Subject: New camera-guided robotic lawn mower

Hello,

Our garden-trade customers want a battery lawn mower that finds its own way by cameras, so that no boundary wire has to be buried. Please design one for us. We plan 20,000 a year.

It should cut at least 180 mm wide, at heights from 30 to 65 mm that the owner sets from a phone, and cover 90 m² an hour. It has to climb 15°. Gates and sheds limit it to 670 mm long, 440 mm wide and 370 mm high. One person carries it, so keep it under 13 kg; whatever it is carried by must take 350 N upward. The nose must take a 200 N push, and the mower must notice when it runs into something.

The system is 24 V. We allow 39 W on average and expect 2.5 hours of mowing per charge, then a full recharge within 2.5 hours. It must use our existing dock: a tongue 86 mm wide with a contact on each side, 105 mm above the ground, giving 25.5 V and 2.3 A.

It lives outdoors from 5 to 40 °C and gets hosed down: IP66. It must meet IEC 60335-2-107, and the blades must stop when it is lifted, tilted or stopped by hand. Owners change blades with an ordinary screwdriver, and a workshop must be able to change the battery without taking the electronics out.

We are an injection moulder with a hand assembly line. Our presses take parts up to 650 by 450 mm. We have no floor space for housings to stand while sealant cures, so the main joints must be tight once their screws are in.

Regards

# The design

**What the lawn asks for**

I plan on 11.8 kg, or 116 N.

- Slope: 116 × sin 15° = 30 N, plus about 11 N of rolling drag at a tenth of the weight. That makes 41 N.
- Energy: 39 W × 2.5 h = 97.5 Wh.
- Collision: at 0.46 m/s the mower carries ½ × 11.8 × 0.46² = 1.25 J.
- Lifting: 350 N is three times the weight.

**Layout choices**

| Choice | Taken | Rejected, and why |
|---|---|---|
| Steering | Two driven rear wheels and a castor | Steered front axle: with 335 mm of wheelbase and 40° of lock it turns on a 0.40 m radius. Two driven wheels turn on the spot. |
| Cutter | Disc with three swinging blades | Rigid steel bar, 203 × 30 × 2: it stores 14 J at 2,800 rpm. A swinging blade brings 0.8 J to a strike. |
| Cutting height | Cutter moves on its own lift | Raising the chassis: wheels and castor would need lifts of their own, and the contacts would leave the height that the dock fixes. |
| Feeling obstacles | Bumper and body float as one | Switches behind a nose bar: they miss a touch on the flank. |
| Sealing | Fixed tub and lid inside the shell | Sealing the shell itself: it moves 13 mm in a bump. |

**Power, set by the dock**

Seven lithium cells in series need 29.4 V, and the dock gives 25.5 V. Six need 25.2 V. One string of 21700 cells gives 21.9 V, 5 Ah and 109.5 Wh; with cells of 4.5 Ah it would give 98.55 Wh, only 1 % above the need, and fall short as soon as it wears. Two strings in parallel would take 10 / 2.3 = 4.3 h to charge; one takes 5 / 2.3 = 2.2 h before the taper.

Two phosphor bronze leaves, 10 × 0.5 mm, press on the tongue behind a moulded funnel. Deflected 2 mm over 33 mm, each gives about 2 N.

**Driving up 15°**

The wheels are 220 mm over the lugs. Each needs 41 × 0.11 / 2 = 2.3 N m. A 42 mm planetary gearmotor gives 3 N m rated, 6 peak, and 40 rpm at 24 V, which is 0.46 m/s. With about a third of the weight on the castor, each drive wheel carries some 39 N, 34 mm outboard of its 6901 bearing. That bends the 12 mm shaft to 8 MPa. A die-cast housing holds motor, bearing and lip seal. One bearing can't take the tilting moment of 39 × 0.034 = 1.3 N m, so the gearbox's own output bearing shares it; that is to be tested.

**Cutting and lifting**

The blade corners sweep 203 mm. Tip speed is 30 m/s, and each 2.7 g blade pulls about 19 N on its pivot. Folded back, a blade lies inside the 95 mm radius of the disc. The motor gives 0.2 N m, or 59 W. Along the middle line the blade tips stay 211 mm behind the nose; beside the spindle they stay 95 mm inside the flank.

The motor sits in a cup on two 8 mm rods and moves 50 mm. An M8 screw drives it. Its lead angle of 3.2° is below any likely friction angle, so it holds without a brake. The lift motor's 0.07 N m through 18:28 gears gives about 100 N at 3 mm/s; the carriage weighs less than 15 N. An EPDM bellows closes the gap to the tub.

**A shell that gives**

Four rubber posts, 15 N/mm together, carry bumper and body. The collision uses √(2 × 1.25 / 15,000) = 12.9 mm of the 13 mm to the stops, at 194 N. Hall sensors feel the shift. At full travel the wheel arch clears the lugs by 1.8 mm.

**Stopping the blades**

The castor drops 8 mm when the nose is lifted, which takes a magnet away from a Hall switch. An inertial sensor covers tilt. The stop button's magnet holds two Hall switches closed through a wall, so a press or a lost magnet stops everything without help from software.

**Keeping water out without sealant**

A 3 mm silicone cord in a 2.3 mm groove seals the lid, squeezed by 23 %. The camera head has a 1.8 mm cord, squeezed by 22 %. O-rings seal the axle housings, castor cap and head neck, and a membrane vent evens out the pressure. The room under the stop button is wet and drained. Glue is left to small parts such as magnets and rain pins. The keypad is stuck on with acrylic transfer tape, which holds at once.

**Materials and processes**

| Pieces | Material | Process and what it asks |
|---|---|---|
| Tub, lid, hatch, rear and nose guards | PP-GF30 | Injection moulding; slides for the tub's axle collars and switch; bearing seats bored |
| Body, disc guard, wheels, hood rim | PP | Injection moulding; wheel arches lean where the mould shuts off |
| Bumper, hood, visor, trims, button, port | ASA | Injection moulding; stands sunlight |
| Head base and housing | PC-ABS | Injection moulding; a slide for the window |
| Motor cup, lift frame, disc, handle | PA6-GF30 | Injection moulding; bush seats in the cup and the frame's bearing seat bored |
| Treads | TPE | Moulded over the wheels |
| Axle housings, heat sink | Aluminium A380 | Die casting; bearing and seal seats turned |
| Castor fork | Steel S355 | Progressive die |
| Castor stem, blade screws | Steel 23MnB4 | Cold heading, rolled threads |
| Blades | Tool steel O1 | Blanked, hardened, ground |
| Wheel adapters | Sintered steel | Pressed to shape |
| Camera bar | Aluminium 6063-T6 | Sawn angle, drilled in one set-up |
| Bellows | EPDM | Rubber moulding |
| Castor ball, stem cap, gear cover | PA6 | Injection moulding; the ball in two welded halves |
| Lift screw; its nut | Stainless steel 304; acetal | Headed, thread rolled; moulded and tapped |

The body is the longest moulding, at about 583 × 372 mm, and fits the presses. Motors, pack, cameras, computer, sensors, bearings, seals and rubber posts are bought.

**Leads**

Looms run in slotted posts along the tub walls. The blade motor's cable has a free loop for the 50 mm of lift. The head connects through a coupling in its neck that closes as the head is set down. Contacts and nose light share one sealed M12 plug.

**Assembly and service**

Castor, blade motor, lift frame, drives and main board are fitted while the tub is open, and the battery goes in from below. The lid finds its place by two pins of its own and takes sixteen screws from underneath. Bumper, body, handle, hood and head follow from outside and come off again with the lid's seal unbroken. Wheels, guard and disc go on last. The battery comes out through a hatch with eight screws and a strap with two. Blade screws take a cross-head driver.

**Check against the brief**

| Target | Verdict |
|---|---|
| Finding its way by cameras | Three cameras, a lamp and a computer are fitted; keeping to the lawn without a wire is to be tested |
| 180 mm cut | Met: 203 mm |
| 30 to 65 mm height, set by phone | Range met: 25 to 75 mm. The computer has Wi-Fi and Bluetooth; setting by phone to be tested |
| 90 m²/h | To be tested. 336 m²/h in a straight line at 24 V, before overlap and turns |
| 15° | Torque met: 2.3 of 3 N m. Grip on wet grass to be tested |
| 670 × 440 × 370 mm | Met: 602 × 394 × 331 mm |
| 13 kg | Not shown yet: 11.8 kg is planned, and the masses of all pieces have to be added up |
| 350 N carrying | To be tested. The rear screw pair takes about 1,050 N by leverage, 4.3 MPa of shear in the lid's bosses over 10 mm of full thread |
| 200 N on the nose | Posts take 195 N, then the stops bear; stops to be tested |
| 24 V, 39 W | Pack spans 18 to 25.2 V; average power to be tested |
| 2.5 h mowing | Missed once wear and the early end of charging take more than 11 % of the rated energy. When new, to be tested: the rated energy gives 2.8 h at 39 W, but charging stops at 25.1 V, just short of full |
| 2.5 h recharge | 2.2 h plus taper; to be tested. The head must sleep in the dock, because its 8 W would take 0.3 A of the 2.3 A |
| Dock | Contacts match in width and height; docking to be tested |
| 5 to 40 °C | To be tested. The head should run about 25 K above the air |
| IP66, IEC 60335-2-107 | To be tested |
| Noticing a collision | To be tested for bumper and body. A branch that touches only the fixed hood or camera head doesn't move the shell, so the controller also reads a jolt or a jump in wheel current as a collision; that is to be tested too |
| Blades stop when lifted, tilted or by hand | Missed for a lift by the tail. Otherwise sensors fitted for all three; stopping time to be tested |
| Blade and battery change | Met: PH2 screws hold the blades, and the pack leaves by the hatch, below the main board |
| Press size | Met: 583 × 372 mm of 650 × 450 mm |
| No curing of main joints | Met for the screwed joints. The bonds of keypad and window also seal the head, and their tapes hold at once; nuts hold the rain pins while their glue cures |
| 20,000 a year | Moulding, die casting and stamping suit it; moulding and hand assembly times have to be worked out |

**Weak spots, still open**

- The pack has too little reserve for ageing: 21.9 × 5 / 39 = 2.8 h leaves 11 % for wear and the early end of charging, about half of the 20 % that a pack commonly loses before it is replaced. Beyond that, running time falls below 2.5 h. To last 2.5 h after losing 20 %, it needs 97.5 / 0.8 = 122 Wh when new, so cells of more than 5.6 Ah, which leave the taper under 4 minutes of the 2.5 h recharge; or the average must fall below 35 W. At 109.5 Wh the pack also comes under the tighter shipping rules that start at 100 Wh.
- At 21.9 V the wheels run about 9 % slower. On a full pack the controller holds 0.46 m/s, and it cuts the drive as soon as the shell shifts, because the bump travel has no margin. Posts 10 % softer would need 13.6 mm, so the speed limit must come down: at 0.40 m/s even these use only 11.8 mm.
- Lifting only the tail leaves the castor down; the tilt sensor alone covers that. It acts too late for a foot under the tail, so a second lift sensor must brake the blade once the drive wheels lose their load; how the rigid axles can show that has to be worked out.
- The stopped wheels brake through shorted windings, so the mower creeps on a steep slope. The blade is braked with them, so the creep at 15° must be measured first: a holding brake in each drive would draw on the pack all the while the mower drives, and is needed only if the creep is more than a crawl.
- The PA6 castor ball swells when wet, so it has 2.2 mm of end play when dry; a soaking test has to show that this is enough, or the fork must be wider.

**Next steps**

The model below has no second lift sensor and no holding brakes yet; all three steps hold up its release.

1. Solve the tail lift, test it on a slope, and measure the creeping there.
2. Try collisions above the shell, on rough lawn too.
3. Time a full recharge, and ask the buyer how worn a pack must still last 2.5 h.

design.py (build123d, millimetres) builds the pieces and their assembly, and ends with product, the parts list, where each made piece names the folder of its shop programs. Its other words: bodies: what moves as one, the first standing still; joins: how the copies of a body hold; joints: a tree, each at 0 in the pose drawn; holds_by: the pair that keeps a setting, or hand, or load; lifted: off the floor for this move; stops: copies that meet at the end of a range; couples: gears, screws, belts and cables; rolls: how it runs on the floor; springs: their two ends; cables: drawn only; order: each copy with the way it comes from, and how far; show: about six seconds of the product at work; along: threaded on before the wire is fixed; slings: cloth or cord fast to two bodies; yearly: how many are made in a year; spec: the ratings, loads, sizes and flows of such a product; drives: what moves each axis; tools: tool points with their payload. Part 1 of 4:

FILE: design.py
"""Camera-guided robotic lawn mower. The origin lies on the ground under the middle of the rear axle; the nose points to -y."""

import math
from functools import cache

from build123d import *


# ---- Axes
WHEEL_R = 110  # over the lugs; also the height of the axle
HALF_WIDTH = 197
WHEEL_W = 52
WHEEL_X = HALF_WIDTH - WHEEL_W / 2
STEM_Y = -355  # castor stem
TRAIL = 20
BALL_R = 43
SPINDLE_Y = -155
CUT_R = 101.5
CUT_LOW, CUT_HEIGHT, CUT_HIGH = 25, 33, 75  # the blades stand at CUT_HEIGHT
STOP_TRAVEL = 6
STEM_DROP = 8  # the castor falls by this when the mower is picked up
BUMP_TRAVEL = [-6, 13]  # of the floating shell, forward and back

# ---- Thread-forming screws for plastics, ST3.9, ST2.9 and ST2.2: pilot, clearance hole, boss, well for the head
PILOT4, CLEAR4, BOSS4, WELL4 = 3.2, 4.4, 8, 9
PILOT3, CLEAR3, BOSS3, WELL3 = 2.4, 3.3, 6, 7.4
PILOT2, CLEAR2 = 1.8, 2.4
LEAD_IN = 0.5  # at the mouth of each seat
CASE = 3.5  # tub, lid and body
WALL = 3  # structural mouldings
SKIN = 2.5  # covers
ROOT_R = 0.8  # at the roots of ribs and collars; the corners between walls have half the wall
GATE_POCKET_D, GATE_POCKET = 5.5, 0.8  # room for the stub of a neighbour's sprue
GASKET_T, GASKET = 2.4, 1.6  # foam gaskets, as cut and as squeezed
GLAND_W, GLAND_DEEP, GLAND_LEAD, GLAND_ANGLE = 1.6, 3, 1.3, 20  # seat of a 2 mm O-ring round a spigot; its mouth is wider than the free ring
GLAND_RING = 1.7  # from the mouth to the middle of the ring
PANEL_CORD, PANEL_GROOVE_W, PANEL_GROOVE_DEEP = 1.5, 1.9, 1.15  # O-rings under the switch, the vent and the nose socket
PRESS, GLUE = 0.1, 0.1  # interference in plastic seats; play in glued ones
BUSH_PLAY = 0.01  # the seats of plain bushes are bored to H7
MAGNET_D, MAGNET_H = 8, 5  # in bumper and stop button

# ---- Bumper rail. Its plan is the foot line of the body: four arcs (radius, degrees) from the nose, then straight back
NOSE_Y = -457
RAIL_ARCS = [(710, 3.5), (690, 4), (90, 55), (235, 27.5)]
RAIL_END = -126
RAIL_OUT, RAIL_IN = 11, -18  # from the foot line
RAIL_LOW, RAIL_SEAM, RAIL_TOP = 67, 71.5, 88
RAIL_ROUND = 9.5
RAIL_SCREWS = [(80, 27), (180, 23), (290, 30), (400, 33)]  # along the foot line from the nose, and depth of the pilot
RAIL_SCREW_IN = -9
TOOTH_PITCH, TEETH = 44, [-452, -451, -444, -418]  # y of the leading edges, from the middle outward
TOOTH_KNEE, TOOTH_LOW = 57, 47
TOOTH_RELIEF = 2.5  # off the back of the middle tooth, which clears the reversed castor in a bump
POSTS = [(144, -150, 142), (88, -318, 113)]  # tops of the rubber posts that the body floats on
# Four posts of 45 Shore A give 15 N/mm: a blow at 0.46 m/s ends within the shell's travel, at 190 N
POST_D, POST_H, POST_PAD = 20, 30, 4  # the pad is what a post's screw clamps
POST_PLATE, POST_THREAD, WASHER_T = 2, 7, 1.6
BUMP_MAGNET, BUMP_SENSOR = (68, -341), (68, -347)  # the sensor lies on the flank of the field, where a shift changes it most
BUMP_PEG_D, BUMP_PEG_TOP, BUMP_STOP_T = 12, 110, 2.4  # the magnet's peg runs between two ribs under the tub

# ---- Body, from nose to tail: place along the foot line (or x, y behind the rail), bulge of the skirt, crease, shoulder, top edge
BODY_ROWS = [
    (0, 0, (0, -454, 122.5), (0, -450, 123.6), (0, -444, 124)),
    (44, 0, (44, -452.5, 122), (43.5, -449, 123.4), (42, -443, 124)),
    (72, 0, (71, -450, 115), (69, -445, 120), (64, -438, 124)),
    (102, 0, (99, -444, 107), (95, -436, 118), (86, -422, 125.5)),
    (145, 0, (137, -424, 108), (126, -411, 123), (107, -392, 132)),
    (188, 0, (161, -389, 111), (145, -377, 130), (122, -360, 141)),
    (240, 0, (175, -340, 116), (160, -333, 138), (136, -318, 154)),
    (300, 0, (180, -280, 122), (167, -278, 146), (144, -272, 164)),
    (350, 0, (180, -230, 127), (168, -232, 152), (144, -236, 169)),
    (389, 0, (176, -191, 133), (165, -196, 160), (141, -212, 176)),
    (417, 0.5, (174, -163, 150), (161, -172, 181), (137, -191, 201)),
    (447, 2, (171, -129, 190), (155, -140, 210), (130, -157, 223)),
    ((185, -100), 6, (167, -97, 231), (149, -103, 243), (122, -116, 253)),
    ((184, -60), 10, (163, -58, 253), (143, -62, 261), (114, -70, 266)),
    ((181, -10), 12, (160, -10, 260), (138, -12, 266), (108, -15, 270)),
    ((177, 40), 11, (154, 38, 252), (132, 34, 261), (102, 28, 266)),
    ((166, 88), 6, (143, 78, 234), (123, 69, 251), (92, 58, 261)),
    ((136, 118), 2, (120, 100, 222), (101, 90, 246), (72, 72, 259)),
    ((70, 125), 1, (65, 107, 222), (54, 97, 246), (40, 77, 259)),
    ((0, 126), 1, (0, 108, 223), (0, 98, 247), (0, 78, 259)),
]
ARCH = [(RAIL_END - 2, 60), (RAIL_END + 4.5, 168, 90), (-62, 238, 80), (48, 238, 95), (140, 145), (140, 60)]  # y, z, radius; the front edge leans 3.4 degrees for the mould
MOUTH = [(66, 80), (50, 120.5, 10)]  # charging opening in the nose: x, z, radius

# ---- Hood, from nose to tail: y, height on the middle line, crown, x of the shoulder, slope of the flank
HOOD_ROWS = [(-475, 115, 3, 62, 0.5), (-440, 141.5, 3.5, 68, 0.6), (-405, 167, 4, 69, 0.59), (-345, 211, 5, 72, 0.61), (-280, 254, 6, 78, 0.68), (-230, 270, 7, 88, 0.67),
             (-185, 280, 7, 105, 0.8), (-140, 288, 7, 111, 0.78), (-60, 299, 8, 115, 0.6), (20, 307, 6, 118, 0.5), (80, 311, 5, 118, 0.5)]
HOOD_BLEND = 7  # of the shoulder
# its edge: x, y, and the height of the rim below it
HOOD_EDGE = [(0, -451, 6), (36, -450, 6), (66, -445, 6), (91, -421, 7), (111, -388, 8.5), (126, -355, 10), (137, -316, 12), (144, -276, 14), (144, -242, 17), (136, -214, 21),
             (123, -186, 23), (112, -158, 19), (104, -115, 15), (98, -68, 14), (90, -10, 14), (80, 32, 13), (64, 55, 11), (34, 61, 11), (0, 62, 11)]
RIM_W = 5
RIM_TABS = [(33, -421, 126.5, 116), (108, -361, 143.5, 158), (131, -278, 177, 175), (92, -104, 272, 188), (78, -8, 287, 187)]  # x, y, z, heading away from the rim
STRIP_HALF = 37  # light strip in the nose
STRIP_Z, STRIP_H = 128, 3.6
TRIM_LINE = [(85, -250), (99, -222), (103, -158)]  # dark trim in the slit between hood and body
TRIM_FOOT, TRIM_SCREWS = 81, [(87, -228), (88, -184)]

# ---- Camera head: plan at its seam (x, y, radius), and the visor's sections (y, half width, top)
HEAD_FRONT, HEAD_STEP, HEAD_BACK, POD_BACK = -281, -160, -38, 47
HEAD_PLAN = [(66, HEAD_FRONT, 5), (75, HEAD_FRONT + 9, 5), (73, HEAD_STEP, 300), (62, HEAD_BACK, 6)]
POD_PLAN = [(50, HEAD_BACK - 22, 5), (42, POD_BACK, 12)]
HEAD_LOW, HEAD_FLOOR, HEAD_SEAM, POD_TOP = 243, 269, 276, 311
BULKHEAD_Y = 0.5  # the sealed room ends here, ahead of the stop button
HEAD_RIM, HEAD_LIP, HEAD_GROOVE = 4.3, 1, 2.8  # wall of the base, the lips beside its groove, and depth of the groove
HEAD_CORD, TONGUE_W, TONGUE_H = 1.8, 1.5, 1.4
REVEAL_H, REVEAL_DEEP = 0.8, 0.5  # shadow line at the head's seam
VISOR_FOOT = 270
VISOR_ROWS = [(-300, 84, 331), (-265, 85.2, 331), (-230, 85.5, 331), (-195, 85, 331), (-160, 84, 330.9), (-130, 82.7, 330.7), (-104, 81.2, 330.5), (-82, 79.6, 330.3),
              (-64, 78, 329.8), (-50, 75.6, 328.4), (-40, 73, 325), (-33, 70.4, 319), (-29, 68.4, 311), (-27, 67, 301)]
VISOR_FULL = 4.6  # exponent of its section
VISOR_EDGE = [(-298, 336), (-282, 317, 60), (-234, 275, 14), (-15, 308), (-15, 336)]  # y, z, radius
VISOR_SCREWS = [(40, -205, 317), (52, -104, 315)]
WINDOW_W, WINDOW_H, WINDOW_R, WINDOW_Z = 122, 33, 7, 302
BADGE_W, BADGE_H, BADGE_AT, BADGE_DEEP = 37, 4, (37, 280.5), 1  # recess under the window
LENS_Z, LENS_D = 305, 12
CAMERAS, LAMP_X = [-36, 18.5, 36], -18.5
KEYPAD = [(39, -146, 10), (35, -50, 10)]
KEYPAD_Z = 328.5
KEYS = [(-13, -110), (13, -110), (-13, -86), (13, -86)]
KEY_BOARD_Z, KEY_BOARD_Y, KEY_BOARD_W, KEY_BOARD_L = 316, -98, 62, 52
KEY_BOARD_SCREWS = [(26, -98)]
HEAD_MOUNTS, MOUNT_SEAT = [(28, -134), (25, -61)], 279  # screws from above, in wells under the keypad
HEAD_SCREWS, BACK_SCREWS = [(60, -258), (60, -182)], [(53, -80)]
POD_SCREWS = [(34, -18)]
NECK_Y, NECK_D, NECK_BORE, NECK_LOW, NECK_SEAT = -98, 22, 17, 259, 256  # it holds the head's plug, and the lid the socket
NECK_FLAT, NECK_GRIP = 16, 6  # across the flat of their keyed holes, and the wall that they latch behind
STOP_Y, STOP_W, STOP_L, STOP_TOP = 21, 64, 34, 319
STOP_PINS = [(18, STOP_Y)]
STOP_SEAT, STOP_REST_X = 294, 32  # seat of the springs, and the ribs that end the stroke
STOP_MAGNET, STOP_SENSOR_SCREWS = (0, 8, 281), [(13.5, -7, 285)]  # the sensors feel the magnet through the bulkhead until it is pressed away
SPRING_D, SPRING_WIRE, SPRING_FREE = 8, 0.6, 32
RAIN_PINS, RAIN_BOSS, RAIN_PIN_L, RAIN_THREAD = [(8, -18)], 8, 14, 7  # M3
RAIN_LUG_T, RAIN_BARREL = 0.5, 2  # small ring terminal for the pins' leads, AWG 26
POD_DRAINS, DRAIN_D, GUTTER_HALF = [(0, 10), (0, 36)], 6, 28
SINK_Y, SINK_W, SINK_L = -220, 104, 98
SINK_Z = HEAD_LOW + WALL + GASKET
SINK_SCREWS = [(46, SINK_Y - 43), (46, SINK_Y + 43)]
FIN_T, FIN_PITCH = 4.2, 10
FINS = [(62, 42), (82, 42), (84, 42), (84, 42), (84, 42), (84, 20), (82, 20), (62, 20)]  # length and depth, from the front
BAR_Y, BAR_Z, BAR_L, BAR_H, BAR_W = -255, 280, 100, 40, 20  # angle 40 x 20 x 3
BAR_SCREWS = [(28, BAR_Y + 12)]
CAMERA_SCREW_PITCH = 22
HEAD_BOARD_Z, HEAD_BOARD_Y, HEAD_BOARD_W, HEAD_BOARD_L = 259, -205, 80, 62
HEAD_BOARD_SCREWS = [(35, HEAD_BOARD_Y - 26), (35, HEAD_BOARD_Y + 26)]

# ---- Handle
HANDLE_PLAN = [(89, -52, 6), (95, 0, 100), (86, 70, 150), (66, 139, 30)]
HANDLE_GAP = [(68, -70), (60, 55, 60), (44, 104, 12)]
HANDLE_TOP = [(-60, 280), (14, 280, 30), (150, 327)]  # y, z
HANDLE_UNDER = [(-60, 266), (26, 266, 20), (150, 304)]
HANDLE_SCREWS = [(78.5, -38), (78.5, 6)]

# ---- Chassis
TUB_PLAN = [(70, -380, 25), (122, -300, 50), (132, -215, 50), (101, -120, 50), (101, 104, 18)]
SEAM_Z = 146
TUB_LOW, TUB_HIGH, TUB_STEP = 48, 113, -30  # underside behind and ahead of the step
TUB_DRAFT, TUB_SPRUE = 1.5, (0, -8)
FLANGE_OUT, FLANGE_H = 6.5, 6
CORD_D, CORD_OUT, GROOVE_W, GROOVE_DEEP = 3, 1.5, 3.8, 2.3
LID_SCREWS = [(22, -391), (123, -318), (139, -252), (133, -182), (112, -90), (112, -38), (112, 62), (45, 115)]  # driven from below
LID_PINS, LID_PIN_D = [(0, -391), (0, 115)], 5  # in a hole and a slot of the tub
LID_EAVE, LID_DECK, LID_TOP = 160, 222, 266
EAVE_BEVEL = 2
DECK_PLAN = [(48, -296, 15), (84, -272, 30), (110, -215, 40), (98, -120, 50), (97, 88, 16)]
DOME_PLAN = [(101, -164, 14), (95, -115, 100), (90, 60, 20)]
DUCT_HALF, DUCT_BACK, DUCT_LOW = 48, -208, 198  # trough in the deck that leads air from the nose to the heat sink's fins
AXLE_PAD, AXLE_COLLAR = 113, 49  # x of the flange, diameter of its spigot
AXLE_SCREWS = [(y, z) for y in (-23.5, 23.5) for z in (-23.5, 23.5)]
BAY_HALF, BAY_FRONT, BAY_BACK, BAY_TOP = 52, 31, 81, 120
BAY_Y = (BAY_FRONT + BAY_BACK) / 2
PACK_W, PACK_L, PACK_H = 100, 46, 68  # six 21700 cells and their protection
STRAP_SCREWS = [(64, BAY_Y)]
HATCH_HALF, HATCH_FRONT, HATCH_BACK = 92, 13, 99
HATCH_SCREWS = [(83, BAY_Y - 22), (83, BAY_Y + 22), (32, HATCH_FRONT + 7), (32, HATCH_BACK - 7)]
COMB_SCREWS = [(39, -12)]
COMB_PITCH, COMB_LOW = 26, 33
MAIN_BOARD_Z, MAIN_BOARD_Y, MAIN_BOARD_W, MAIN_BOARD_L = 139, 8, 160, 106
MAIN_BOARD_SCREWS = [(74, -39), (46, 55)]
VENT, SPEAKER, NOSE_SOCKET = (-48, -304), (0, -275), (48, -288)
SWITCH_AT, SWITCH_FACE, SWITCH_WALL = (-70, 100), 103.3, 4.5  # x and z of the main switch in the tail wall, y of its seat, thickness there
CLIPS, CLIP_SLOT, LEAD_Z = [(0, -324), (54, -342)], 2.1, 106  # slotted posts under the floor for the leads to the nose
SPEAKER_D, SPEAKER_EAR, SPEAKER_EAR_Z = 36, 22, 4
PACK_LEAD, PLUG_W, PLUG_L, PLUG_H, PLUG_IN = (0, BAY_BACK - 11), 13, 6, 12, 5
LOOM_X, LOOM_FORKS, LOOM_LOW, LOOM_SLOT = 88, (-190, -130), 126, 5.1  # the leads from the nose lie in slotted posts
LEAD_FORK = (0, -30, 233)  # slotted post under the lid, which keeps the loop of the head's lead behind the lift
SENSOR_REACH = 9  # from a sensor's screw to its sensing spot
PORT_ROOF, PORT_FRONT, PORT_BACK, PORT_HALF = 118, -430, -397, 62
PORT_THROAT, PORT_SILL = (45.8, -419.5), -427  # end of the funnel that centres the dock's tongue, 86 wide; rear edge of the shell's floor
PORT_SCREWS = [(42, -365)]
CONTACT_STUD, STUD_HOLE, STUD_RIB_T = (49, -373, 104.8), 3.2, 2.6  # on the outer face of the contact
CONTACT_W, CONTACT_T, CONTACT_BEND = 10, 0.5, 1.5
CONTACT_TAIL, CONTACT_ROOT, CONTACT_LEAF, CONTACT_TIP, CONTACT_KINK, CONTACT_FLARE = 7, 6, 33, 7.5, 14, 45  # four lengths and two angles
LUG_T, LUG_BARREL, NUT3_H = 0.75, 3.3, 2.4
STRIP_SCREWS = [(20, -429)]
LIGHT_BOARD_Y, LIGHT_BOARD_W, LIGHT_BOARD_L = -414, 52, 19
LIGHT_BOARD_SCREWS = [(21.5, LIGHT_BOARD_Y)]

# ---- Drive, along x
GEAR_FACE, GEAR_D, GEAR_L, DRIVE_L, GEAR_PCD = 132, 42, 50, 98, 36
SHAFT_D, SHAFT_FLAT, SHAFT_L, FLAT_L = 12, 11, 37, 18
ADAPTER_AF = 22
AXLE_SPIGOT, AXLE_NOSE, AXLE_SQUARE = 6, 17.5, 58  # of the housing: into the tub, beyond the motor's face, across the flange
BEARING_D, BEARING_SEAT, SEAL_D, SEAL_SEAT, LAND_D = 23.99, 8, 22, 7, 20  # K7 for a 6901, H8 for a seal 12 x 22 x 7

# ---- Wheel: z runs outward from the middle of the tread
RIM_R, TREAD_R = 95.5, 100.5
LUGS, LUG_PHASE = 24, -5
WEB_Z = GEAR_FACE + SHAFT_L + 0.5 - WHEEL_X
COVER_Z, COVER_R = 20.5, 89.5
PLATE_R, SPOKE_HALF, SPOKE_PHASE = 84, 7.5, 2
SLOT_OFFSET, SLOT_FROM, SLOT_TO, SLOT_W = 23, 19, 68, 6
HOOK_R, HOOK_W, HOOK_CATCH = 66, 10, WEB_Z - 0.25
PLATE_PEGS = [(-45, -12), (-66, 16)]

# ---- Castor
BALL_HALF = 37
FORK_T, FORK_TOP, FORK_IN = 3, 96, BALL_HALF + 2.1  # the ball has end play for its swelling in the wet
FORK_STEM_HOLE, FORK_AXLE_HOLE = 8.2, 8.1
STEM_AF, STEM_HEAD, STEM_THREAD, STEM_TIP = 13, 4, 15, 146.5  # M8
STEM_MAGNET_D, STEM_POCKET = 5, 1.5
CLIP_Z, CLIP_D, CLIP_W = 2 * (FORK_IN + FORK_T) + 0.5, 7, 0.95  # groove for DIN 6799 7
STEM_SLEEVE, THRUST_T = 12, 2  # the sleeve turns and slides in two flanged bushes
TOWER_D, TOWER_LOW, TOWER_TOP = 20, FORK_TOP + THRUST_T + 1, 125
SLEEVE_END = TOWER_TOP + 1 + STEM_DROP
CAP_D, CAP_SEAT, CAP_TOP, CAP_EAR, CAP_SENSOR = 24, 132, 151, 22, 12

# ---- Cutter, as it stands
BLADE_L, BLADE_W, BLADE_T, PIVOT_R = 35, 18, 0.6, 80
BLADE_REACH = round(math.sqrt(CUT_R ** 2 - (BLADE_W / 2) ** 2) - PIVOT_R, 1)  # from the pivot to the tip, whose corners sweep the cutting circle
BLADE_THREAD, RELIEF_D, RELIEF_W, RECESS, RECESS_Z = 6, 3.1, 1.1, (4.4, 1), (-4, -2.2)  # blade screw M4, cross recess PH2
DISC_R, DISC_Z, DISC_TOP = 95, CUT_HEIGHT + 1.5, CUT_HEIGHT + 19.5
RAMP_L, RAMP_W, RIM_PAD_R, RIM_PAD_ANGLE, RIM_PAD_H = 50, 12, 86, 28, 1  # ramps beside each pivot, and pads inside the rim there
HUB_AF, HUB_H, HUB_PCD, HUB_BOSS, HUB_TOP, HUB_SET_Z, HUB_PILOT, HUB_PILOT_L = 36, 7, 24, 18, 15, 11, 10, 5
HUB_FACE, HUB_CHAMFER = 34, 30  # chamfered like a nut, clear of the rounded corner of the disc's pocket
SPINDLE_D, SPINDLE_FLAT, MOTOR_D, MOTOR_L, MOTOR_PCD = 8, 7, 52, 62, 36
MOTOR_RING = 44  # O-ring under the motor's face, outside its screws
GUARD_R, GUARD_FRONT, GUARD_LOW = 123, -107, CUT_HEIGHT - 7
CUP_LOW, CUP_TOP, CUP_R, CUP_WALL = CUT_HEIGHT + 36, CUT_HEIGHT + 126, 37, 2.6
MOTOR_FACE, CUP_FLOOR = CUP_LOW + 12, 3.5  # the shaft seal 8 x 22 x 7 lies under the motor's spigot
CUP_RIB_H, CUP_RIB_X = 10, 9  # ribs on the arm, either side of each rod
GUARD_PCD = 62
COLLAR_R, COLLAR_H, BELLOWS_R, BELLOWS_FOLDS = 42, 8, 54, 4
LIFT_Y, ROD_X, ROD_D, ROD_L, ROD_LOW = -90, 30, 8, 100, 115
ROD_FLOAT = 1  # the right rod stands in slots, and follows the pitch of its bushes
SLEEVE_LOW, SLEEVE_TOP = CUT_HEIGHT + 103, CUT_HEIGHT + 129
FRAME_FOOT, FRAME_TOP = 128, 214
LIFT_RANGE = [CUT_LOW - CUT_HEIGHT, CUT_HIGH - CUT_HEIGHT]
LIFT_STOPS = SLEEVE_LOW - 1 + LIFT_RANGE[0], SLEEVE_TOP + 1 + LIFT_RANGE[1]  # the flanges of the bushes meet them
FRAME_SCREWS = [(52, -62), (52, -92)]
NUT_SCREWS = [(11, LIFT_Y)]
SCREW_LOW, SCREW_PITCH, NUT_L = 128, 1.25, 13  # M8
MODULE, PINION_TEETH, GEAR_TEETH, GEAR_Z, GEAR_W = 1, 18, 28, 221, 5
LEAD_THREAD, LEAD_L, LEAD_FLAT = (5, FRAME_TOP - 5 - SCREW_LOW), GEAR_Z + GEAR_W - SCREW_LOW, 2
LIFT_MOTOR_Y, LIFT_MOTOR_PCD = LIFT_Y + MODULE * (PINION_TEETH + GEAR_TEETH) / 2, 17
GEAR_COVER_SCREWS = [(18.5, LIFT_MOTOR_Y - 1)]
HOME = (-20, -102)
BOARD_T = 1.6
LIGHT_BOARD_Z = STRIP_Z - BOARD_T
COMPUTER_W, COMPUTER_L = 48, 36
PAD_T, PAD_GAP = 1.5, 1.2  # thermal pad, as sold and as squeezed

# ---- Sockets on the boards: x, y from the board's middle
MAIN_SLOT = (44, 12)  # the wheel motors' leads come up through it
MAIN_SOCKETS = {"pack": (0, 30), "left": (56, -8), "right": (-56, -8), "blade": (46, -44), "lift": (22, -45), "head": (-24, -44), "home": (-54, -46), "castor": (-40, -46),
                "switch": (-34, 30), "nose": (68, 34), "speaker": (72, 16), "bump left": (72, -28), "bump right": (-72, -28)}
KEY_SOCKETS = {"keys": (0, -20), "rain": (0, 20)}
LIGHT_PADS = (0, 4)
HEAD_SOCKETS = {"main": (0, 23), "keypad": (-21, 22), "stop 1": (24, 23), "stop 2": (-33, -4), "aerial": (-34, 10), "lamp": (-9, -14), "camera 1": (-20, -24), "camera 2": (2, -24), "camera 3": (21, -24)}


# ---- Shapes that many pieces use

def both(points):
    """Each place and its twin across the middle plane."""
    return [(side * p[0], *p[1:]) for p in points for side in (1, -1)]


def whole(half):
    """A symmetric outline from its half on the +x side, given from front to back."""
    return [*half, *((-p[0], *p[1:]) for p in reversed(half))]


def polar(radius, degrees):
    return radius * math.cos(math.radians(degrees)), radius * math.sin(math.radians(degrees))


def oblong(width, length, radius, x=0, y=0):
    return [(x + a * width / 2, y + b * length / 2, radius) for a, b in ((1, -1), (1, 1), (-1, 1), (-1, -1))]


def outline(corners, z=0, grow=0):
    """A closed wire through corners (x, y, radius), moved outward by grow."""
    points = [Vector(c[0], c[1], z) for c in corners]
    turn = math.copysign(1, sum(a.X * b.Y - b.X * a.Y for a, b in zip(points, points[1:] + points[:1])))
    runs = []
    for k, corner in enumerate(corners):
        come, go = (points[k] - points[k - 1]).normalized(), (points[(k + 1) % len(points)] - points[k]).normalized()
        bend = math.atan2(come.cross(go).Z, come.dot(go))
        out = Vector(come.Y + go.Y, -come.X - go.X).normalized() * turn
        convex = math.copysign(1, bend * turn)
        at = points[k] + out * (grow / math.cos(bend / 2))
        if len(corner) > 2 and corner[2]:
            radius = max(corner[2] + convex * grow, 0.4)
            leg = radius * math.tan(abs(bend) / 2)
            runs.append((at - come * leg, at - out * (convex * radius * (1 / math.cos(bend / 2) - 1)), at + go * leg))
        else:
            runs.append((at,))
    edges = []
    for run, following in zip(runs, runs[1:] + runs[:1]):
        if len(run) > 1:
            edges.append(Edge.make_three_point_arc(*run))
        edges.append(Edge.make_line(run[-1], following[0]))
    return Wire(edges)


def lean(height, draft):
    return abs(height) * math.tan(math.radians(draft))


def prism(corners, z0, z1, draft=0, grow=0):
    """The outline at z0, extruded to z1; it narrows on the way by the draft."""
    if not draft:
        return Solid.extrude(Face(outline(corners, z0, grow)), (0, 0, z1 - z0))
    return Solid.make_loft([outline(corners, z0, grow), outline(corners, z1, grow - lean(z1 - z0, draft))], ruled=True)


def across(corners, x0=-250, x1=250, grow=0, draft=0):
    """A side view (y, z, radius), extruded along x."""
    return Plane.YZ.location * prism(corners, x0, x1, draft, grow)


def lengthwise(corners, y0, y1, grow=0, draft=0):
    """A front view (x, z, radius), extruded along y."""
    return Plane.XZ.location * prism(corners, -y0, -y1, draft, grow)


def block(x0, x1, y0, y1, z0, z1):
    return Solid.make_box(x1 - x0, y1 - y0, z1 - z0, Plane((x0, y0, z0)))


def peg(at, d, z0, z1, draft=0):
    """A round boss, pin or hole, d across at z0; it narrows toward z1 by the draft."""
    plane = Plane((at[0], at[1], z0), x_dir=(1, 0, 0), z_dir=(0, 0, z1 - z0))
    if not draft:
        return Solid.make_cylinder(d / 2, abs(z1 - z0), plane)
    return Solid.make_cone(d / 2, d / 2 - lean(z1 - z0, draft), abs(z1 - z0), plane)


def pegs(places, d, z0, z1, draft=0):
    return [peg(at, d, z0, z1, draft) for at in places]


def pilot(at, d, z0, z1):
    """A cored hole for a thread-forming screw, d across at its mouth."""
    return peg(at, d, z0, z1, 0.55)


def pilots(places, d, z0, z1):
    return [pilot(at, d, z0, z1) for at in places]


def seat(at, d, z0, z1):
    """A straight bore from its mouth at z0, with a lead-in."""
    return peg(at, d, z0, z1).fuse(peg(at, d + 2 * LEAD_IN, z0, z0 + math.copysign(LEAD_IN, z1 - z0), 45))


def web(a, b, thick, z0, z1, draft=0.6):
    """A rib from a to b, that thick at z0."""
    way = (Vector(b[0], b[1]) - Vector(a[0], a[1])).normalized() * (thick / 2)
    return prism([(p[0] + s * way.Y, p[1] - s * way.X) for p, s in ((a, 1), (b, 1), (b, -1), (a, -1))], z0, z1, draft)


def turned(profile):
    """A section (radius, z, corner radius) revolved about z."""
    return Solid.revolve(Plane.XZ.location * Face(outline(profile)), 360, Axis.Z)


def gland(at, spigot, mouth):
    """The seat of the O-ring round a spigot, behind a lead-in with rounded edges."""
    r, flare = spigot / 2 + GLAND_W, lean(GLAND_LEAD, GLAND_ANGLE)
    wall = [(r, -GLAND_DEEP), (r, -GLAND_LEAD, 1), (r + flare, 0, 0.2), (r + flare + 0.5, 0), (r + flare + 0.5, 1)]
    return Pos(*at, mouth) * turned([(0, -GLAND_DEEP), *wall, (0, 1)])


def creases(shape, hollow=True):
    """The sharp inside corners of a solid, or else its sharp outside edges."""
    beside, found = {}, ShapeList()
    for face in shape.faces():
        for edge in face.edges():
            beside.setdefault(edge, []).append(face)
    for edge, faces in beside.items():
        first, second = faces[0].normal_at(edge @ 0.5), faces[-1].normal_at(edge @ 0.5)
        if first.get_angle(second) > 20 and (first.cross(second).dot(edge % 0.5) < 0) == hollow:
            found.append(edge)
    return found


def at_height(edges, *heights):
    return ShapeList(edge for edge in edges if any(abs((edge @ 0.5).Z - z) < 0.01 for z in heights))


def rooted(boss, z, radius=ROOT_R):
    """The boss with a fillet round its root, for a wall whose face lies at z."""
    box = boss.bounding_box()
    way = math.copysign(1, box.center().Z - z)
    wall = block(box.min.X - 5, box.max.X + 5, box.min.Y - 5, box.max.Y + 5, min(z, z - way), max(z, z - way))
    standing = wall.fuse(boss).solid()
    return standing.fillet(radius, at_height(creases(standing), z)) - wall


def eased(shape, radius, *heights):
    """The solid with its outside edges at those heights rounded."""
    return shape.solid().fillet(radius, at_height(creases(shape, hollow=False), *heights))


def groove(d, z0, z1):
    return turned([(d / 2, z0), (d, z0), (d, z1), (d / 2, z1)])


def round_about(shape, count, start=0):
    return [Rot(0, 0, start + k * 360 / count) * shape for k in range(count)]


def hexagon(across_flats, radius=0):
    return [(*polar(across_flats / math.sqrt(3), 60 * k), radius) for k in range(6)]


def d_shape(d, flat, z0, z1):
    """A round with one flat toward +x; flat is measured across it."""
    return peg((0, 0), d, z0, z1) & block(-d, flat - d / 2, -d, d, min(z0, z1) - 1, max(z0, z1) + 1)


def ring(points):
    """A smooth closed wire through the points of its +x half, from nose to tail."""
    points = [Vector(p) for p in points]
    ends = [Vector(points[1].X, 0, 0), Vector(-points[-2].X, 0, 0)]
    half = Edge.make_spline(points, ends, parameters=list(range(len(points))), scale=False)
    other = Edge.make_spline([Vector(-p.X, p.Y, p.Z) for p in reversed(points)], ends[::-1], parameters=list(range(len(points))), scale=False)
    return Wire([half, other])


def outward(points):
    """The level direction that points out of a ring, at each of its points."""
    ways = [Vector(b[1] - a[1], a[0] - b[0]).normalized() for a, b in zip(points, points[2:])]
    return [Vector(0, -1), *ways, Vector(0, 1)]


def skinned(bands, caps=()):
    """A solid whose faces are lofted through each band of rings; level rings close it."""
    faces = [face for band in bands for face in Shell.make_loft([ring(r) for r in band], ruled=len(band) == 2).faces()]
    solid = Solid(Shell([*faces, *(Face(ring(r)) for r in caps)]))
    return solid.fix()


# ---- Lines and surfaces of the skin

def foot_line(run, out=0):
    """The point that lies run along the body's foot line from the nose, and out from it; with its heading."""
    at, heading = Vector(0, NOSE_Y), 0
    for radius, angle in RAIL_ARCS:
        swept = min(angle, math.degrees(run / radius))
        at += Vector(polar(radius, heading + 90)) + Vector(polar(radius, heading + swept - 90))
        run, heading = run - radius * math.radians(swept), heading + swept
    at += Vector(polar(run, heading)) + Vector(polar(out, heading - 90))
    return at.X, at.Y, heading


def rail_face(out, z, back=RAIL_END, corner=0):
    """The plan inside the foot line, moved outward."""
    runs = [0]
    for radius, angle in RAIL_ARCS:
        runs.append(runs[-1] + radius * math.radians(angle))
    at = lambda run, side=1: Vector(side * foot_line(run, out)[0], foot_line(run, out)[1], z)
    x = at(runs[-1]).X
    edges = [Edge.make_three_point_arc(at(runs[1], -1), at(0), at(runs[1])), Edge.make_line((corner - x, back, z), (x - corner, back, z))]
    for side in (1, -1):
        edges += [Edge.make_three_point_arc(at(a, side), at((a + b) / 2, side), at(b, side)) for a, b in zip(runs[1:], runs[2:])]
        edges.append(Edge.make_line(at(runs[-1], side), (side * x, back - corner, z)))
        if corner:
            edges.append(Edge.make_tangent_arc((side * x, back - corner, z), (0, 1, 0), (side * (x - corner), back, z)))
    return Face(Wire(edges))


def rail_slab(out, z0, z1, back=RAIL_END, corner=0, draft=0):
    """It narrows from z0 to z1 by the draft."""
    if not draft:
        return Solid.extrude(rail_face(out, z0, back, corner), (0, 0, z1 - z0))
    less = lean(z1 - z0, draft)
    return Solid.make_loft([rail_face(out, z0, back, corner).outer_wire(), rail_face(out - less, z1, back - less, corner and corner - less).outer_wire()], ruled=True)


@cache
def rail_body(inset):
    """The bumper rail and the guard under it as one rounded slab."""
    slab = rail_slab(RAIL_OUT - inset, RAIL_LOW + inset, RAIL_TOP - inset, RAIL_END - inset, 12 - inset)
    levels = slab.edges().group_by(Axis.Z)
    return slab.fillet(RAIL_ROUND - inset, [*levels[0], *levels[-1]])


def rail_screws():
    return both([foot_line(run, RAIL_SCREW_IN)[:2] for run, _ in RAIL_SCREWS])


def body_rings(inset):
    """Foot, skirt, crease, shoulder and top edge of the body, moved into its wall by inset."""
    foot = [Vector(*(row[0] if isinstance(row[0], tuple) else foot_line(row[0])[:2]), RAIL_TOP) for row in BODY_ROWS]
    ways = outward([tuple(p) for p in foot])
    crease, shoulder, top = ([Vector(row[k]) for row in BODY_ROWS] for k in (2, 3, 4))
    skirt = [(a + b) / 2 + way * row[1] for a, b, way, row in zip(foot, crease, ways, BODY_ROWS)]
    shifted = lambda points, inward, down: [p - way * (inward * inset) - Vector(0, 0, down * inset) for p, way in zip(points, ways)]
    return shifted(foot, 1, 0), shifted(skirt, 1, 0.4), shifted(crease, 0.95, 0.8), shifted(shoulder, 0.65, 1), shifted(top, 0, 1.15)


@cache
def body_room(floor=RAIL_TOP - 2):
    """All that lies under the middle of the body's wall."""
    foot, skirt, crease, shoulder, top = body_rings(CASE / 2)
    top = [p - way * 0.4 for p, way in zip(top, outward([tuple(p) for p in top]))]
    foot = [Vector(p.X, p.Y, floor) for p in foot]
    crown = [Vector(p.X * 0.6, p.Y * 0.8 - 30, 190) for p in top]
    return skinned([[foot, skirt, crease], [crease, shoulder], [shoulder, top], [top, crown]], [foot, crown])


def hood_z(x, y):
    """Height of the hood's outer face."""
    rows = HOOD_ROWS
    k = max([0] + [i for i in range(len(rows) - 1) if rows[i][0] <= y])
    step, t = rows[k + 1][0] - rows[k][0], (y - rows[k][0]) / (rows[k + 1][0] - rows[k][0])
    rate = lambda i, j: (rows[min(i + 1, len(rows) - 1)][j] - rows[max(i - 1, 0)][j]) / (rows[min(i + 1, len(rows) - 1)][0] - rows[max(i - 1, 0)][0])
    top, crown, shoulder, slope = ((1 - t) ** 2 * ((1 + 2 * t) * rows[k][j] + t * step * rate(k, j)) + t * t * ((3 - 2 * t) * rows[k + 1][j] + (t - 1) * step * rate(k + 1, j)) for j in (1, 2, 3, 4))
    ramp = lambda u: (u + math.hypot(u, HOOD_BLEND)) / 2
    return top - crown * (x / shoulder) ** 2 - slope * (ramp(x - shoulder) + ramp(-x - shoulder) - 2 * ramp(-shoulder))


@cache
def hood_face():
    xs = range(-168, 169, 12)
    rows = [Edge.make_spline([(x, y, hood_z(x, y)) for x in xs], parameters=list(xs)) for y in range(-472, 81, 23)]
    return Shell.make_loft([Wire([row]) for row in rows]).faces()[0]


def hood_slab(below, thick):
    """A layer under the hood's outer face."""
    return Solid.extrude(Pos(0, 0, -below) * hood_face(), (0, 0, -thick))


@cache
def hood_edge():
    """Points round the hood's edge, each with its outward direction and the rim's height there."""
    line = max(ring(HOOD_EDGE).edges(), key=lambda e: e.center().X).geom_adaptor()
    points = [Vector(line.Value(k / 3)) for k in range(3 * len(HOOD_EDGE) - 2)]
    return [(Vector(p.X, p.Y, hood_z(p.X, p.Y)), way, p.Z) for p, way in zip(points, outward([tuple(p) for p in points]))]


def rim_ring(out, down, share):
    """A ring beside the hood's edge, lower by down and by a share of the rim's height."""
    return [p + way * out - Vector(0, 0, down + share * height) for p, way, height in hood_edge()]


def rim_tab(tab, grow=0, root=1.8):
    """Plan of a tab, from its screw out into the rim."""
    x, y, _, heading = tab
    way = Vector(polar(1, heading))
    reach = min(((Vector(x, y) - Vector(p.X, p.Y)) for p, _, _ in hood_edge()), key=lambda v: abs(v.cross(way).Z) + 99 * (v.dot(way) < 0)).dot(way)
    half, corners = 4.5 + grow, []
    for along, side, radius in ((-reach - root, 1, 0), (-reach - root, -1, 0), (half, -1, half - 0.5), (half, 1, half - 0.5)):
        corners.append((x + way.X * along - way.Y * side * half, y + way.Y * along + way.X * side * half, radius))
    return corners


def mirrored(shapes):
    return [copy for shape in shapes for copy in (shape, shape.mirror(Plane.YZ))]


@cache
def visor_body(inset):
    """The visor's outer shape, moved inward by inset."""
    sections = []
    for k, (y, half, top) in enumerate(VISOR_ROWS):
        a, b = VISOR_ROWS[max(k - 1, 0)], VISOR_ROWS[min(k + 1, len(VISOR_ROWS) - 1)]
        fall = math.atan2(a[2] - b[2], b[0] - a[0])
        y, half, high = y - inset * math.sin(fall), half - inset, top - inset * math.cos(fall) - VISOR_FOOT
        points = []
        for angle in (0, 14, 28, 39, 48, 57, 68, 79, 90):
            c, s = polar(1, angle)
            r = (abs(c) ** VISOR_FULL + s ** VISOR_FULL) ** (-1 / VISOR_FULL)
            points.append(Vector((half - lean(high * s * r, 3)) * c * r, y, VISOR_FOOT + high * s * r))
        points += [Vector(-p.X, y, p.Z) for p in points[-2::-1]]
        sections.append(Wire([Edge.make_spline(points, parameters=list(range(len(points)))), Edge.make_line(points[-1], points[0])]))
    return Solid.make_loft(sections)


def pod_side(y):
    """The point of the pod's side at y."""
    (x0, y0, _), (x1, y1, _) = POD_PLAN
    return x0 + (x1 - x0) * (y - y0) / (y1 - y0), y


def head_plan(waist=3):
    """Head and stop pod together; waist is the radius between them."""
    return whole([*HEAD_PLAN, (*pod_side(HEAD_BACK), waist), POD_PLAN[1]])


def sealed_plan(least=5):
    """The head and the front of the pod, which share one sealed room; least is the smallest radius of its outer corners."""
    return whole([*((x, y, max(radius, least)) for x, y, radius in HEAD_PLAN), (*pod_side(HEAD_BACK), 3), (*pod_side(BULKHEAD_Y), least)])


def seal_band(width, z0, z1):
    """A band along the middle of the base's rim."""
    return prism(sealed_plan(), z0, z1, 0, (width - HEAD_RIM) / 2) - prism(sealed_plan(), z0, z1, 0, (-width - HEAD_RIM) / 2)


# ---- Body, bumper and hood

def make_body():
    outer, inner = body_rings(0), body_rings(CASE)
    screws = [foot_line(run, RAIL_SCREW_IN) for run, _ in RAIL_SCREWS]
    with BuildPart() as bosses:
        add(mirrored([peg(at, BOSS4 - 0.8, RAIL_TOP, 170, -0.6) for at in screws]))
        add(mirrored([web(at, foot_line(run, 0), 1.5, RAIL_TOP, 170, -0.6) for at, (run, _) in zip(screws, RAIL_SCREWS)]))
        add(body_room(), mode=Mode.INTERSECT)
    with BuildPart() as body:
        add(skinned([outer[:3], outer[2:4], outer[3:], [outer[4], inner[4]], inner[3:], inner[2:4], inner[:3], [inner[0], outer[0]]]))
        add([across(ARCH), lengthwise(whole(MOUTH), NOSE_Y - 10, NOSE_Y + 22)], mode=Mode.SUBTRACT)
        add(bosses.part)
        for at, (_, deep) in zip(screws, RAIL_SCREWS):
            add(mirrored([pilot((-at[0], at[1]), PILOT4, RAIL_TOP, RAIL_TOP + deep)]), mode=Mode.SUBTRACT)
    return body.part


def bumper_ear(k):
    """Plan of the ear that reaches in from the rail to a rubber post."""
    x, y, _ = POSTS[k]
    if k == 0:
        return [(x + 30, y - 22), (x + 30, y + 18), (x - 15, y + 18, 12), (x - 15, y - 15, 12)]
    return [(x + 50, y - 32, 16), (x + 56, y - 70), (x + 78, y - 32), (x + 84, y + 44), (x + 66, y + 16, 16), (x - 12, y + 16, 10), (BUMP_MAGNET[0] - 10, y - 32, 6)]


def post_feet():
    """The rear posts stand on pedestals of the bumper, the front ones in dishes."""
    return [both([(x, y, top - POST_H)]) for x, y, top in POSTS]


def make_bumper():
    under, (high, low), magnets = RAIL_TOP - WALL, post_feet(), both([BUMP_MAGNET])
    with BuildPart() as bumper:
        add(rail_body(0))
        add([rail_body(WALL) & block(-250, 250, -500, 0, 78, 99), rail_slab(RAIL_OUT - WALL, 78, 60, RAIL_END - WALL, 12 - WALL, -1)], mode=Mode.SUBTRACT)
        add([rail_slab(RAIL_IN, 60, 99, 0), block(-250, 250, -500, 0, 60, RAIL_SEAM)], mode=Mode.SUBTRACT)
        add(prism(whole([(PORT_HALF + 4, NOSE_Y + 8), (PORT_HALF + 1, PORT_SILL, 5)]), under, RAIL_TOP))  # floor of the charging opening
        add(mirrored([prism(bumper_ear(k), under, RAIL_TOP) for k in range(2)]))
        add(mirrored([web((x - 10, y + side), (HALF_WIDTH + 9, y + side), 1.8, under + 0.5, under - 10) & rail_body(WALL / 2) for x, y, _ in POSTS for side in (-12.5, 12.5)]))
        add([peg(at, POST_D + 5, at[2], RAIL_TOP, -2) for at in high] + [peg(at, POST_D + 11, RAIL_TOP, at[2] - POST_PAD, 8) for at in low] + pegs(magnets, BUMP_PEG_D, BUMP_PEG_TOP, RAIL_TOP, -1))
        add(pegs(rail_screws(), BOSS4 + 0.6, under, RAIL_LOW + SKIN, 1))
        add([peg(at, POST_D - 1, at[2] - POST_PAD, under - 1, -2) for at in high] + pegs(magnets, 6.6, BUMP_PEG_TOP - MAGNET_H - 2, under - 1, -1), mode=Mode.SUBTRACT)
        add([shape for at in low for shape in (peg(at, POST_D + 3, at[2], RAIL_TOP, -15), peg(at, POST_D + 12, at[2] - POST_PAD, RAIL_LOW, -1))], mode=Mode.SUBTRACT)
        add([peg(at, 6.6, at[2] - POST_PAD, at[2]) for at in high + low] + pegs(rail_screws(), CLEAR4, RAIL_TOP, RAIL_LOW, -0.6), mode=Mode.SUBTRACT)
        add(pegs(both(LID_SCREWS[1:2]), WELL4, under, RAIL_TOP), mode=Mode.SUBTRACT)  # the driver reaches the lid's screws
        add([seat(at, MAGNET_D + GLUE, BUMP_PEG_TOP, BUMP_PEG_TOP - MAGNET_H) for at in magnets], mode=Mode.SUBTRACT)
    return bumper.part


def make_nose_guard():
    floor = RAIL_LOW + SKIN
    with BuildPart() as guard:
        add(rail_body(0) & block(-250, 250, -500, 0, 60, RAIL_SEAM - 0.2))
        add([rail_slab(RAIL_OUT - 6, floor, 99, RAIL_END - 6, 6), rail_slab(RAIL_IN - 8, 60, 99, 0)], mode=Mode.SUBTRACT)
        for k in range(1 - len(TEETH), len(TEETH)):
            x, y, relief = k * TOOTH_PITCH, TEETH[abs(k)], 0 if k else TOOTH_RELIEF
            levels = (4.4, 28, 9, RAIL_LOW), (4, 20 - relief, 12.7 - relief / 2, TOOTH_KNEE), (3.6, 19 - relief, 12.5 - relief / 2, TOOTH_LOW)
            sections = [outline(oblong(thick, length, 1.2, x, y + middle), z) for thick, length, middle, z in levels]
            add([Solid.make_loft(sections, ruled=True), prism(oblong(12, 28, 3, x, y + 13), RAIL_LOW, floor)])
        add(pegs(rail_screws(), CLEAR4, RAIL_LOW, floor), mode=Mode.SUBTRACT)
    return guard.part


def gutter():
    """Rain that passes the stop button falls through the pod's floor, and runs to the tail between the head and the lid."""
    return prism(oblong(2 * GUTTER_HALF, POD_BACK + 6 - BULKHEAD_Y, 3, 0, (POD_BACK + 6 + BULKHEAD_Y) / 2), LID_TOP - 1, HEAD_FLOOR + 1, 3)


def hood_well(grow):
    """The well that the rear of the head stands in; its open front leans 4 degrees for the mould."""
    front = across([(HEAD_STEP + 8.8, HEAD_FLOOR - 5), (HEAD_STEP + 4.8, 321), (99, 321), (99, HEAD_FLOOR - 5)])
    return prism(head_plan(3 + grow), HEAD_FLOOR - grow, 320, -1, 0.6 + grow) & front


def make_hood():
    with BuildPart() as well:
        add(hood_well(WALL))
        add(hood_slab(WALL / 2, 200), mode=Mode.INTERSECT)
    with BuildPart() as hood:
        add(Solid.extrude(Face(ring([(x, y, 100) for x, y, _ in HOOD_EDGE])), (0, 0, 230)))
        add(hood_slab(0, WALL), mode=Mode.INTERSECT)
        add(well.part)
        fillet(creases(hood.part), WALL / 2)
        add(prism(head_plan(), HEAD_FLOOR, 320, -1, 0.6).fuse(prism(head_plan(), 230, HEAD_FLOOR, 0, 0.6) & block(-99, 99, -300, HEAD_STEP + 8, 0, 400)), mode=Mode.SUBTRACT)
        fillet(at_height(creases(hood.part), HEAD_FLOOR), WALL / 2)
        seats = both([(x, y, z + SKIN) for x, y, z, _ in RIM_TABS] + [(*at, STRIP_Z + BOARD_T) for at in STRIP_SCREWS])
        add([peg(at, BOSS3, at[2], 320, -0.5) & hood_slab(WALL / 2, 200) for at in seats])
        add([pilot(at, PILOT3, at[2], hood_z(*at[:2]) - 3) for at in seats], mode=Mode.SUBTRACT)
        add(pegs(both(HEAD_MOUNTS), BOSS4 + 0.6, LID_TOP, HEAD_FLOOR) + [seat((0, NECK_Y), NECK_D + 0.6, HEAD_FLOOR, LID_TOP)], mode=Mode.SUBTRACT)
        add(gutter(), mode=Mode.SUBTRACT)
    return hood.part


def make_hood_rim():
    section = [rim_ring(0.6, 0.2, 0), rim_ring(2.2, 0.9, 0), rim_ring(RIM_W, -1.2, 1), rim_ring(RIM_W + 0.05, 0, 1), rim_ring(0.3, 0, 1)]
    with BuildPart() as rim:
        add(skinned([[a, b] for a, b in zip(section, section[1:] + section[:1])]))
        add(prism(oblong(2 * STRIP_HALF + 0.4, 30, 0, 0, NOSE_Y + 5), STRIP_Z - 4, 140, -1), mode=Mode.SUBTRACT)
        add(mirrored([prism(rim_tab(t), t[2], t[2] + SKIN) for t in RIM_TABS]))
        add([peg(t, CLEAR3, t[2], t[2] + SKIN) for t in both(RIM_TABS)], mode=Mode.SUBTRACT)
    return rim.part


def make_light_strip():
    nose = HOOD_EDGE[0][1]
    with BuildPart() as strip:
        with BuildSketch(Plane.XY.offset(STRIP_Z)):
            with BuildLine():
                ThreePointArc((-STRIP_HALF, nose - RIM_W + 2), (0, nose - RIM_W + 1), (STRIP_HALF, nose - RIM_W + 2))
                ThreePointArc((-STRIP_HALF, nose + 0.4), (0, nose - 0.6), (STRIP_HALF, nose + 0.4))
                Line((-STRIP_HALF, nose - RIM_W + 2), (-STRIP_HALF, nose + 0.4))
                Line((STRIP_HALF, nose - RIM_W + 2), (STRIP_HALF, nose + 0.4))
            make_face()
        extrude(amount=STRIP_H, taper=4)
        tongue = whole([(STRIP_HALF - 2, nose - 2), (STRIP_SCREWS[0][0] + 6, STRIP_SCREWS[0][1] + 4.5, 3)])  # light guide
        add(prism(tongue, STRIP_Z, STRIP_Z + BOARD_T))
        add(pegs(both(STRIP_SCREWS), CLEAR3, STRIP_Z, STRIP_Z + BOARD_T), mode=Mode.SUBTRACT)
    return strip.part

def make_left_trim():
    front, bend, rear = TRIM_LINE
    with BuildPart() as trim:
        add(prism([front, (*bend, 30), rear, (rear[0] - 2.8, rear[1]), (bend[0] - 2.8, bend[1] + 0.6, 27), (front[0] - 2.5, front[1] + 1.3)], LID_DECK, 280, 0.6))
        add(hood_slab(WALL + 1.5, 100), mode=Mode.INTERSECT)
        add(prism([(front[0] - 1, front[1] + 1.5), (bend[0] - 1.2, bend[1], 29), (rear[0] - 2, rear[1] - 12), (TRIM_FOOT, rear[1] - 12, 2), (TRIM_FOOT, front[1] + 6, 2)], LID_DECK, LID_DECK + SKIN))
        add(pegs(TRIM_SCREWS, CLEAR3, LID_DECK, LID_DECK + SKIN), mode=Mode.SUBTRACT)
    return trim.part


def make_right_trim():
    return mirror(make_left_trim(), Plane.YZ)


def handle_body(inset):
    """The handle's outer shape, or the channel inside it."""
    under = HANDLE_UNDER[0][1]
    grip = prism(whole(HANDLE_PLAN), under - 1, 330, 6, -inset) & across([*HANDLE_TOP, (150, 250), (-60, 250)], grow=-inset)
    grip = grip.solid()
    edges = [edge for face in grip.faces() if face.normal_at().Z > 0.8 for edge in face.edges()]
    crest = [edge for edge in edges if sum(edge.is_same(other) for other in edges) == 1]
    return grip.fillet(5 - inset, crest) - prism(whole(HANDLE_GAP), under - 2, 331, -4, inset)


def under_handle():
    return across([*HANDLE_UNDER, (160, 304), (160, 230), (-60, 230)])


def make_handle():
    under, screws = HANDLE_UNDER[0][1], both(HANDLE_SCREWS)
    with BuildPart() as handle:
        add(handle_body(0))
        add(handle_body(WALL), mode=Mode.SUBTRACT)
        fillet(creases(handle.part), WALL / 2)
        ribs = [web((0, 100), (0, 140), 1.3, 280, 320, -0.6), *mirrored([web((38, 96), (68, 128), 1.3, 275, 320, -0.6), web((54, 56), (94, 60), 1.5, 266, 305, -0.6)])]
        add([rib & handle_body(WALL / 2) for rib in ribs] + pegs(screws, WELL4 + 5, under, HANDLE_TOP[0][1] - 1, -1))
        add(under_handle(), mode=Mode.SUBTRACT)
        add(pegs(screws, WELL4, under + WALL, 290, -1) + pegs(screws, CLEAR4, under, under + WALL), mode=Mode.SUBTRACT)
    return handle.part


# ---- Camera head

def visor_notch():
    """It clears the stop pod; its sides lean 4 degrees for the mould."""
    return prism(whole(POD_PLAN), POD_TOP + 0.4, HEAD_SEAM, -4, -0.2)


def make_visor():
    with BuildPart() as visor:
        add(visor_body(0))
        add(across(VISOR_EDGE), mode=Mode.INTERSECT)
        add(visor_body(SKIN), mode=Mode.SUBTRACT)
        add([prism(whole(KEYPAD), 315, 335, 0, 0.4), visor_notch()], mode=Mode.SUBTRACT)
        for at in both(VISOR_SCREWS):
            z = at[2]
            add(peg(at, BOSS3, z, 335, -0.5) & visor_body(SKIN / 2))
            add(pilot(at, PILOT3, z, z + 10), mode=Mode.SUBTRACT)
    return visor.part


def housing_body(inset):
    """The camera housing with its keypad plateau, or the room inside them."""
    low = HEAD_SEAM - inset
    head = prism(whole(HEAD_PLAN), low, 335, 1, -inset) & visor_body(SKIN + 0.7 + inset)
    if inset:
        head -= across([(HEAD_FRONT - 5, 260), (HEAD_FRONT + 1.4 * inset - 0.3, 260), (HEAD_FRONT + 1.4 * inset + 0.9, 340), (HEAD_FRONT - 5, 340)])  # the window's wall is thicker
    return head.fuse(prism(whole(KEYPAD), KEYPAD_Z - inset, 315, -1, -inset))


def housing_room():
    """The corners between its walls and its roof are rounded."""
    room = housing_body(WALL).solid()
    edges = creases(room, hollow=False)
    return room.fillet(WALL / 2, edges - at_height(edges, HEAD_SEAM - WALL, KEYPAD_Z - WALL))


def pod_body(inset, plan=POD_PLAN):
    pod = prism(whole(plan), HEAD_SEAM - inset, POD_TOP - inset, 1, -inset)
    return pod.fillet(max(3 - inset, 1), pod.edges().group_by(Axis.Z)[-1])


def pod_rooms():
    """The dry room ahead of the bulkhead, and the drained one behind it."""
    return [pod_body(WALL, [POD_PLAN[0], (*pod_side(BULKHEAD_Y), 5)]), pod_body(WALL, [(*pod_side(BULKHEAD_Y - WALL), 5), POD_PLAN[1]])]


def window_shape(y0, y1, grow=0, draft=0):
    return lengthwise(oblong(WINDOW_W, WINDOW_H, WINDOW_R, 0, WINDOW_Z), y0, y1, grow, draft)


def lens_holes(d, y0, y1):
    return [Plane.XZ.location * peg((x, LENS_Z), d, -y0, -y1) for x in (*CAMERAS, LAMP_X)]


def stop_plan():
    return oblong(STOP_W, STOP_L, 10, 0, STOP_Y)


def make_head_housing():
    ceiling, screws = KEYPAD_Z - WALL, both(HEAD_SCREWS + BACK_SCREWS)
    with BuildPart() as housing:
        add([housing_body(0), pod_body(0)])
        fillet([edge for edge in creases(housing.part) if edge.center().Y > HEAD_BACK - 2], WALL / 2)
        add([housing_room(), *pod_rooms()], mode=Mode.SUBTRACT)
        add(seal_band(TONGUE_W, HEAD_SEAM - TONGUE_H, HEAD_SEAM))
        add(prism(head_plan(), HEAD_SEAM, HEAD_SEAM + REVEAL_H, 0, 2) - prism(head_plan(), HEAD_SEAM, HEAD_SEAM + REVEAL_H, 0, -REVEAL_DEEP), mode=Mode.SUBTRACT)
        add(pegs(both(HEAD_MOUNTS), WELL4 + 3, MOUNT_SEAT + 1, ceiling + 1, -0.5))
        add([peg(at, BOSS4 - 0.6, HEAD_SEAM, 335, -0.5) & visor_body(SKIN + 0.7 + WALL / 2) for at in screws])
        add(pegs(both(KEY_BOARD_SCREWS), BOSS3, KEY_BOARD_Z + BOARD_T, ceiling + 1, -0.5))
        add(pegs(both(POD_SCREWS), BOSS4 - 0.4, HEAD_SEAM, POD_TOP - 1, -0.5) + pegs(both(RAIN_PINS), BOSS3 + 0.5, POD_TOP - RAIN_BOSS, POD_TOP - 1, -0.5))
        for at in both(VISOR_SCREWS):
            z = at[2]
            add(peg(at, WELL3 + 4, z - 2, 335, -1) & visor_body(SKIN + 0.7 + WALL / 2))
            add([peg(at, WELL3, z, 335, -1), peg(at, CLEAR3, z - 2, z)], mode=Mode.SUBTRACT)
        add(pilots(screws, PILOT4, HEAD_SEAM, HEAD_SEAM + 15) + pegs(screws, 3.8, HEAD_SEAM + 17, 335, -0.8), mode=Mode.SUBTRACT)
        add(pilots(both(POD_SCREWS), PILOT4, HEAD_SEAM, POD_TOP - 3) + pegs(both(HEAD_MOUNTS), WELL4 - 0.6, MOUNT_SEAT + 1, KEYPAD_Z, -0.5), mode=Mode.SUBTRACT)
        add(pilots(both(KEY_BOARD_SCREWS), PILOT3, KEY_BOARD_Z + BOARD_T, KEYPAD_Z - 1.5) + pegs(KEYS, 5, ceiling - 1, KEYPAD_Z) + pegs(both(RAIN_PINS), 3 + GLUE, POD_TOP - RAIN_BOSS, POD_TOP), mode=Mode.SUBTRACT)
        add([prism(stop_plan(), POD_TOP - 5, POD_TOP, 0, 0.5), window_shape(HEAD_FRONT + 3, HEAD_FRONT - 1, 0, -3), *lens_holes(LENS_D, HEAD_FRONT, HEAD_FRONT + 7)], mode=Mode.SUBTRACT)
        add(lengthwise(oblong(BADGE_W, BADGE_H, 0.8, *BADGE_AT), HEAD_FRONT + BADGE_DEEP, HEAD_FRONT - 1, 0, -3), mode=Mode.SUBTRACT)
    return housing.part


def make_window():
    with BuildPart() as glass:
        with BuildSketch():
            RectangleRounded(WINDOW_W - 1, WINDOW_H - 1, WINDOW_R - 0.5)
        extrude(amount=1.5)
    return glass.part


def make_window_mask():
    with BuildPart() as mask:
        with BuildSketch():
            RectangleRounded(WINDOW_W - 0.6, WINDOW_H - 0.6, WINDOW_R - 0.3)
            with Locations([(x, LENS_Z - WINDOW_Z) for x in (*CAMERAS, LAMP_X)]):
                Circle(LENS_D / 2, mode=Mode.SUBTRACT)
        extrude(amount=0.5)
    return mask.part


def make_keypad():
    top = KEYPAD_Z + 1.2
    with BuildPart() as keypad:
        add(prism(whole(KEYPAD), KEYPAD_Z, top))
        add([prism(oblong(18, 14, 4, *at), top, top + 0.7, 30) for at in KEYS])
        add([prism(oblong(16, 12, 3, *at), KEYPAD_Z, KEYPAD_Z + 0.8, 30) for at in KEYS], mode=Mode.SUBTRACT)
        add(pegs(KEYS, 2.6, top, KEY_BOARD_Z + BOARD_T + 5.2, 1))  # plungers
    return keypad.part
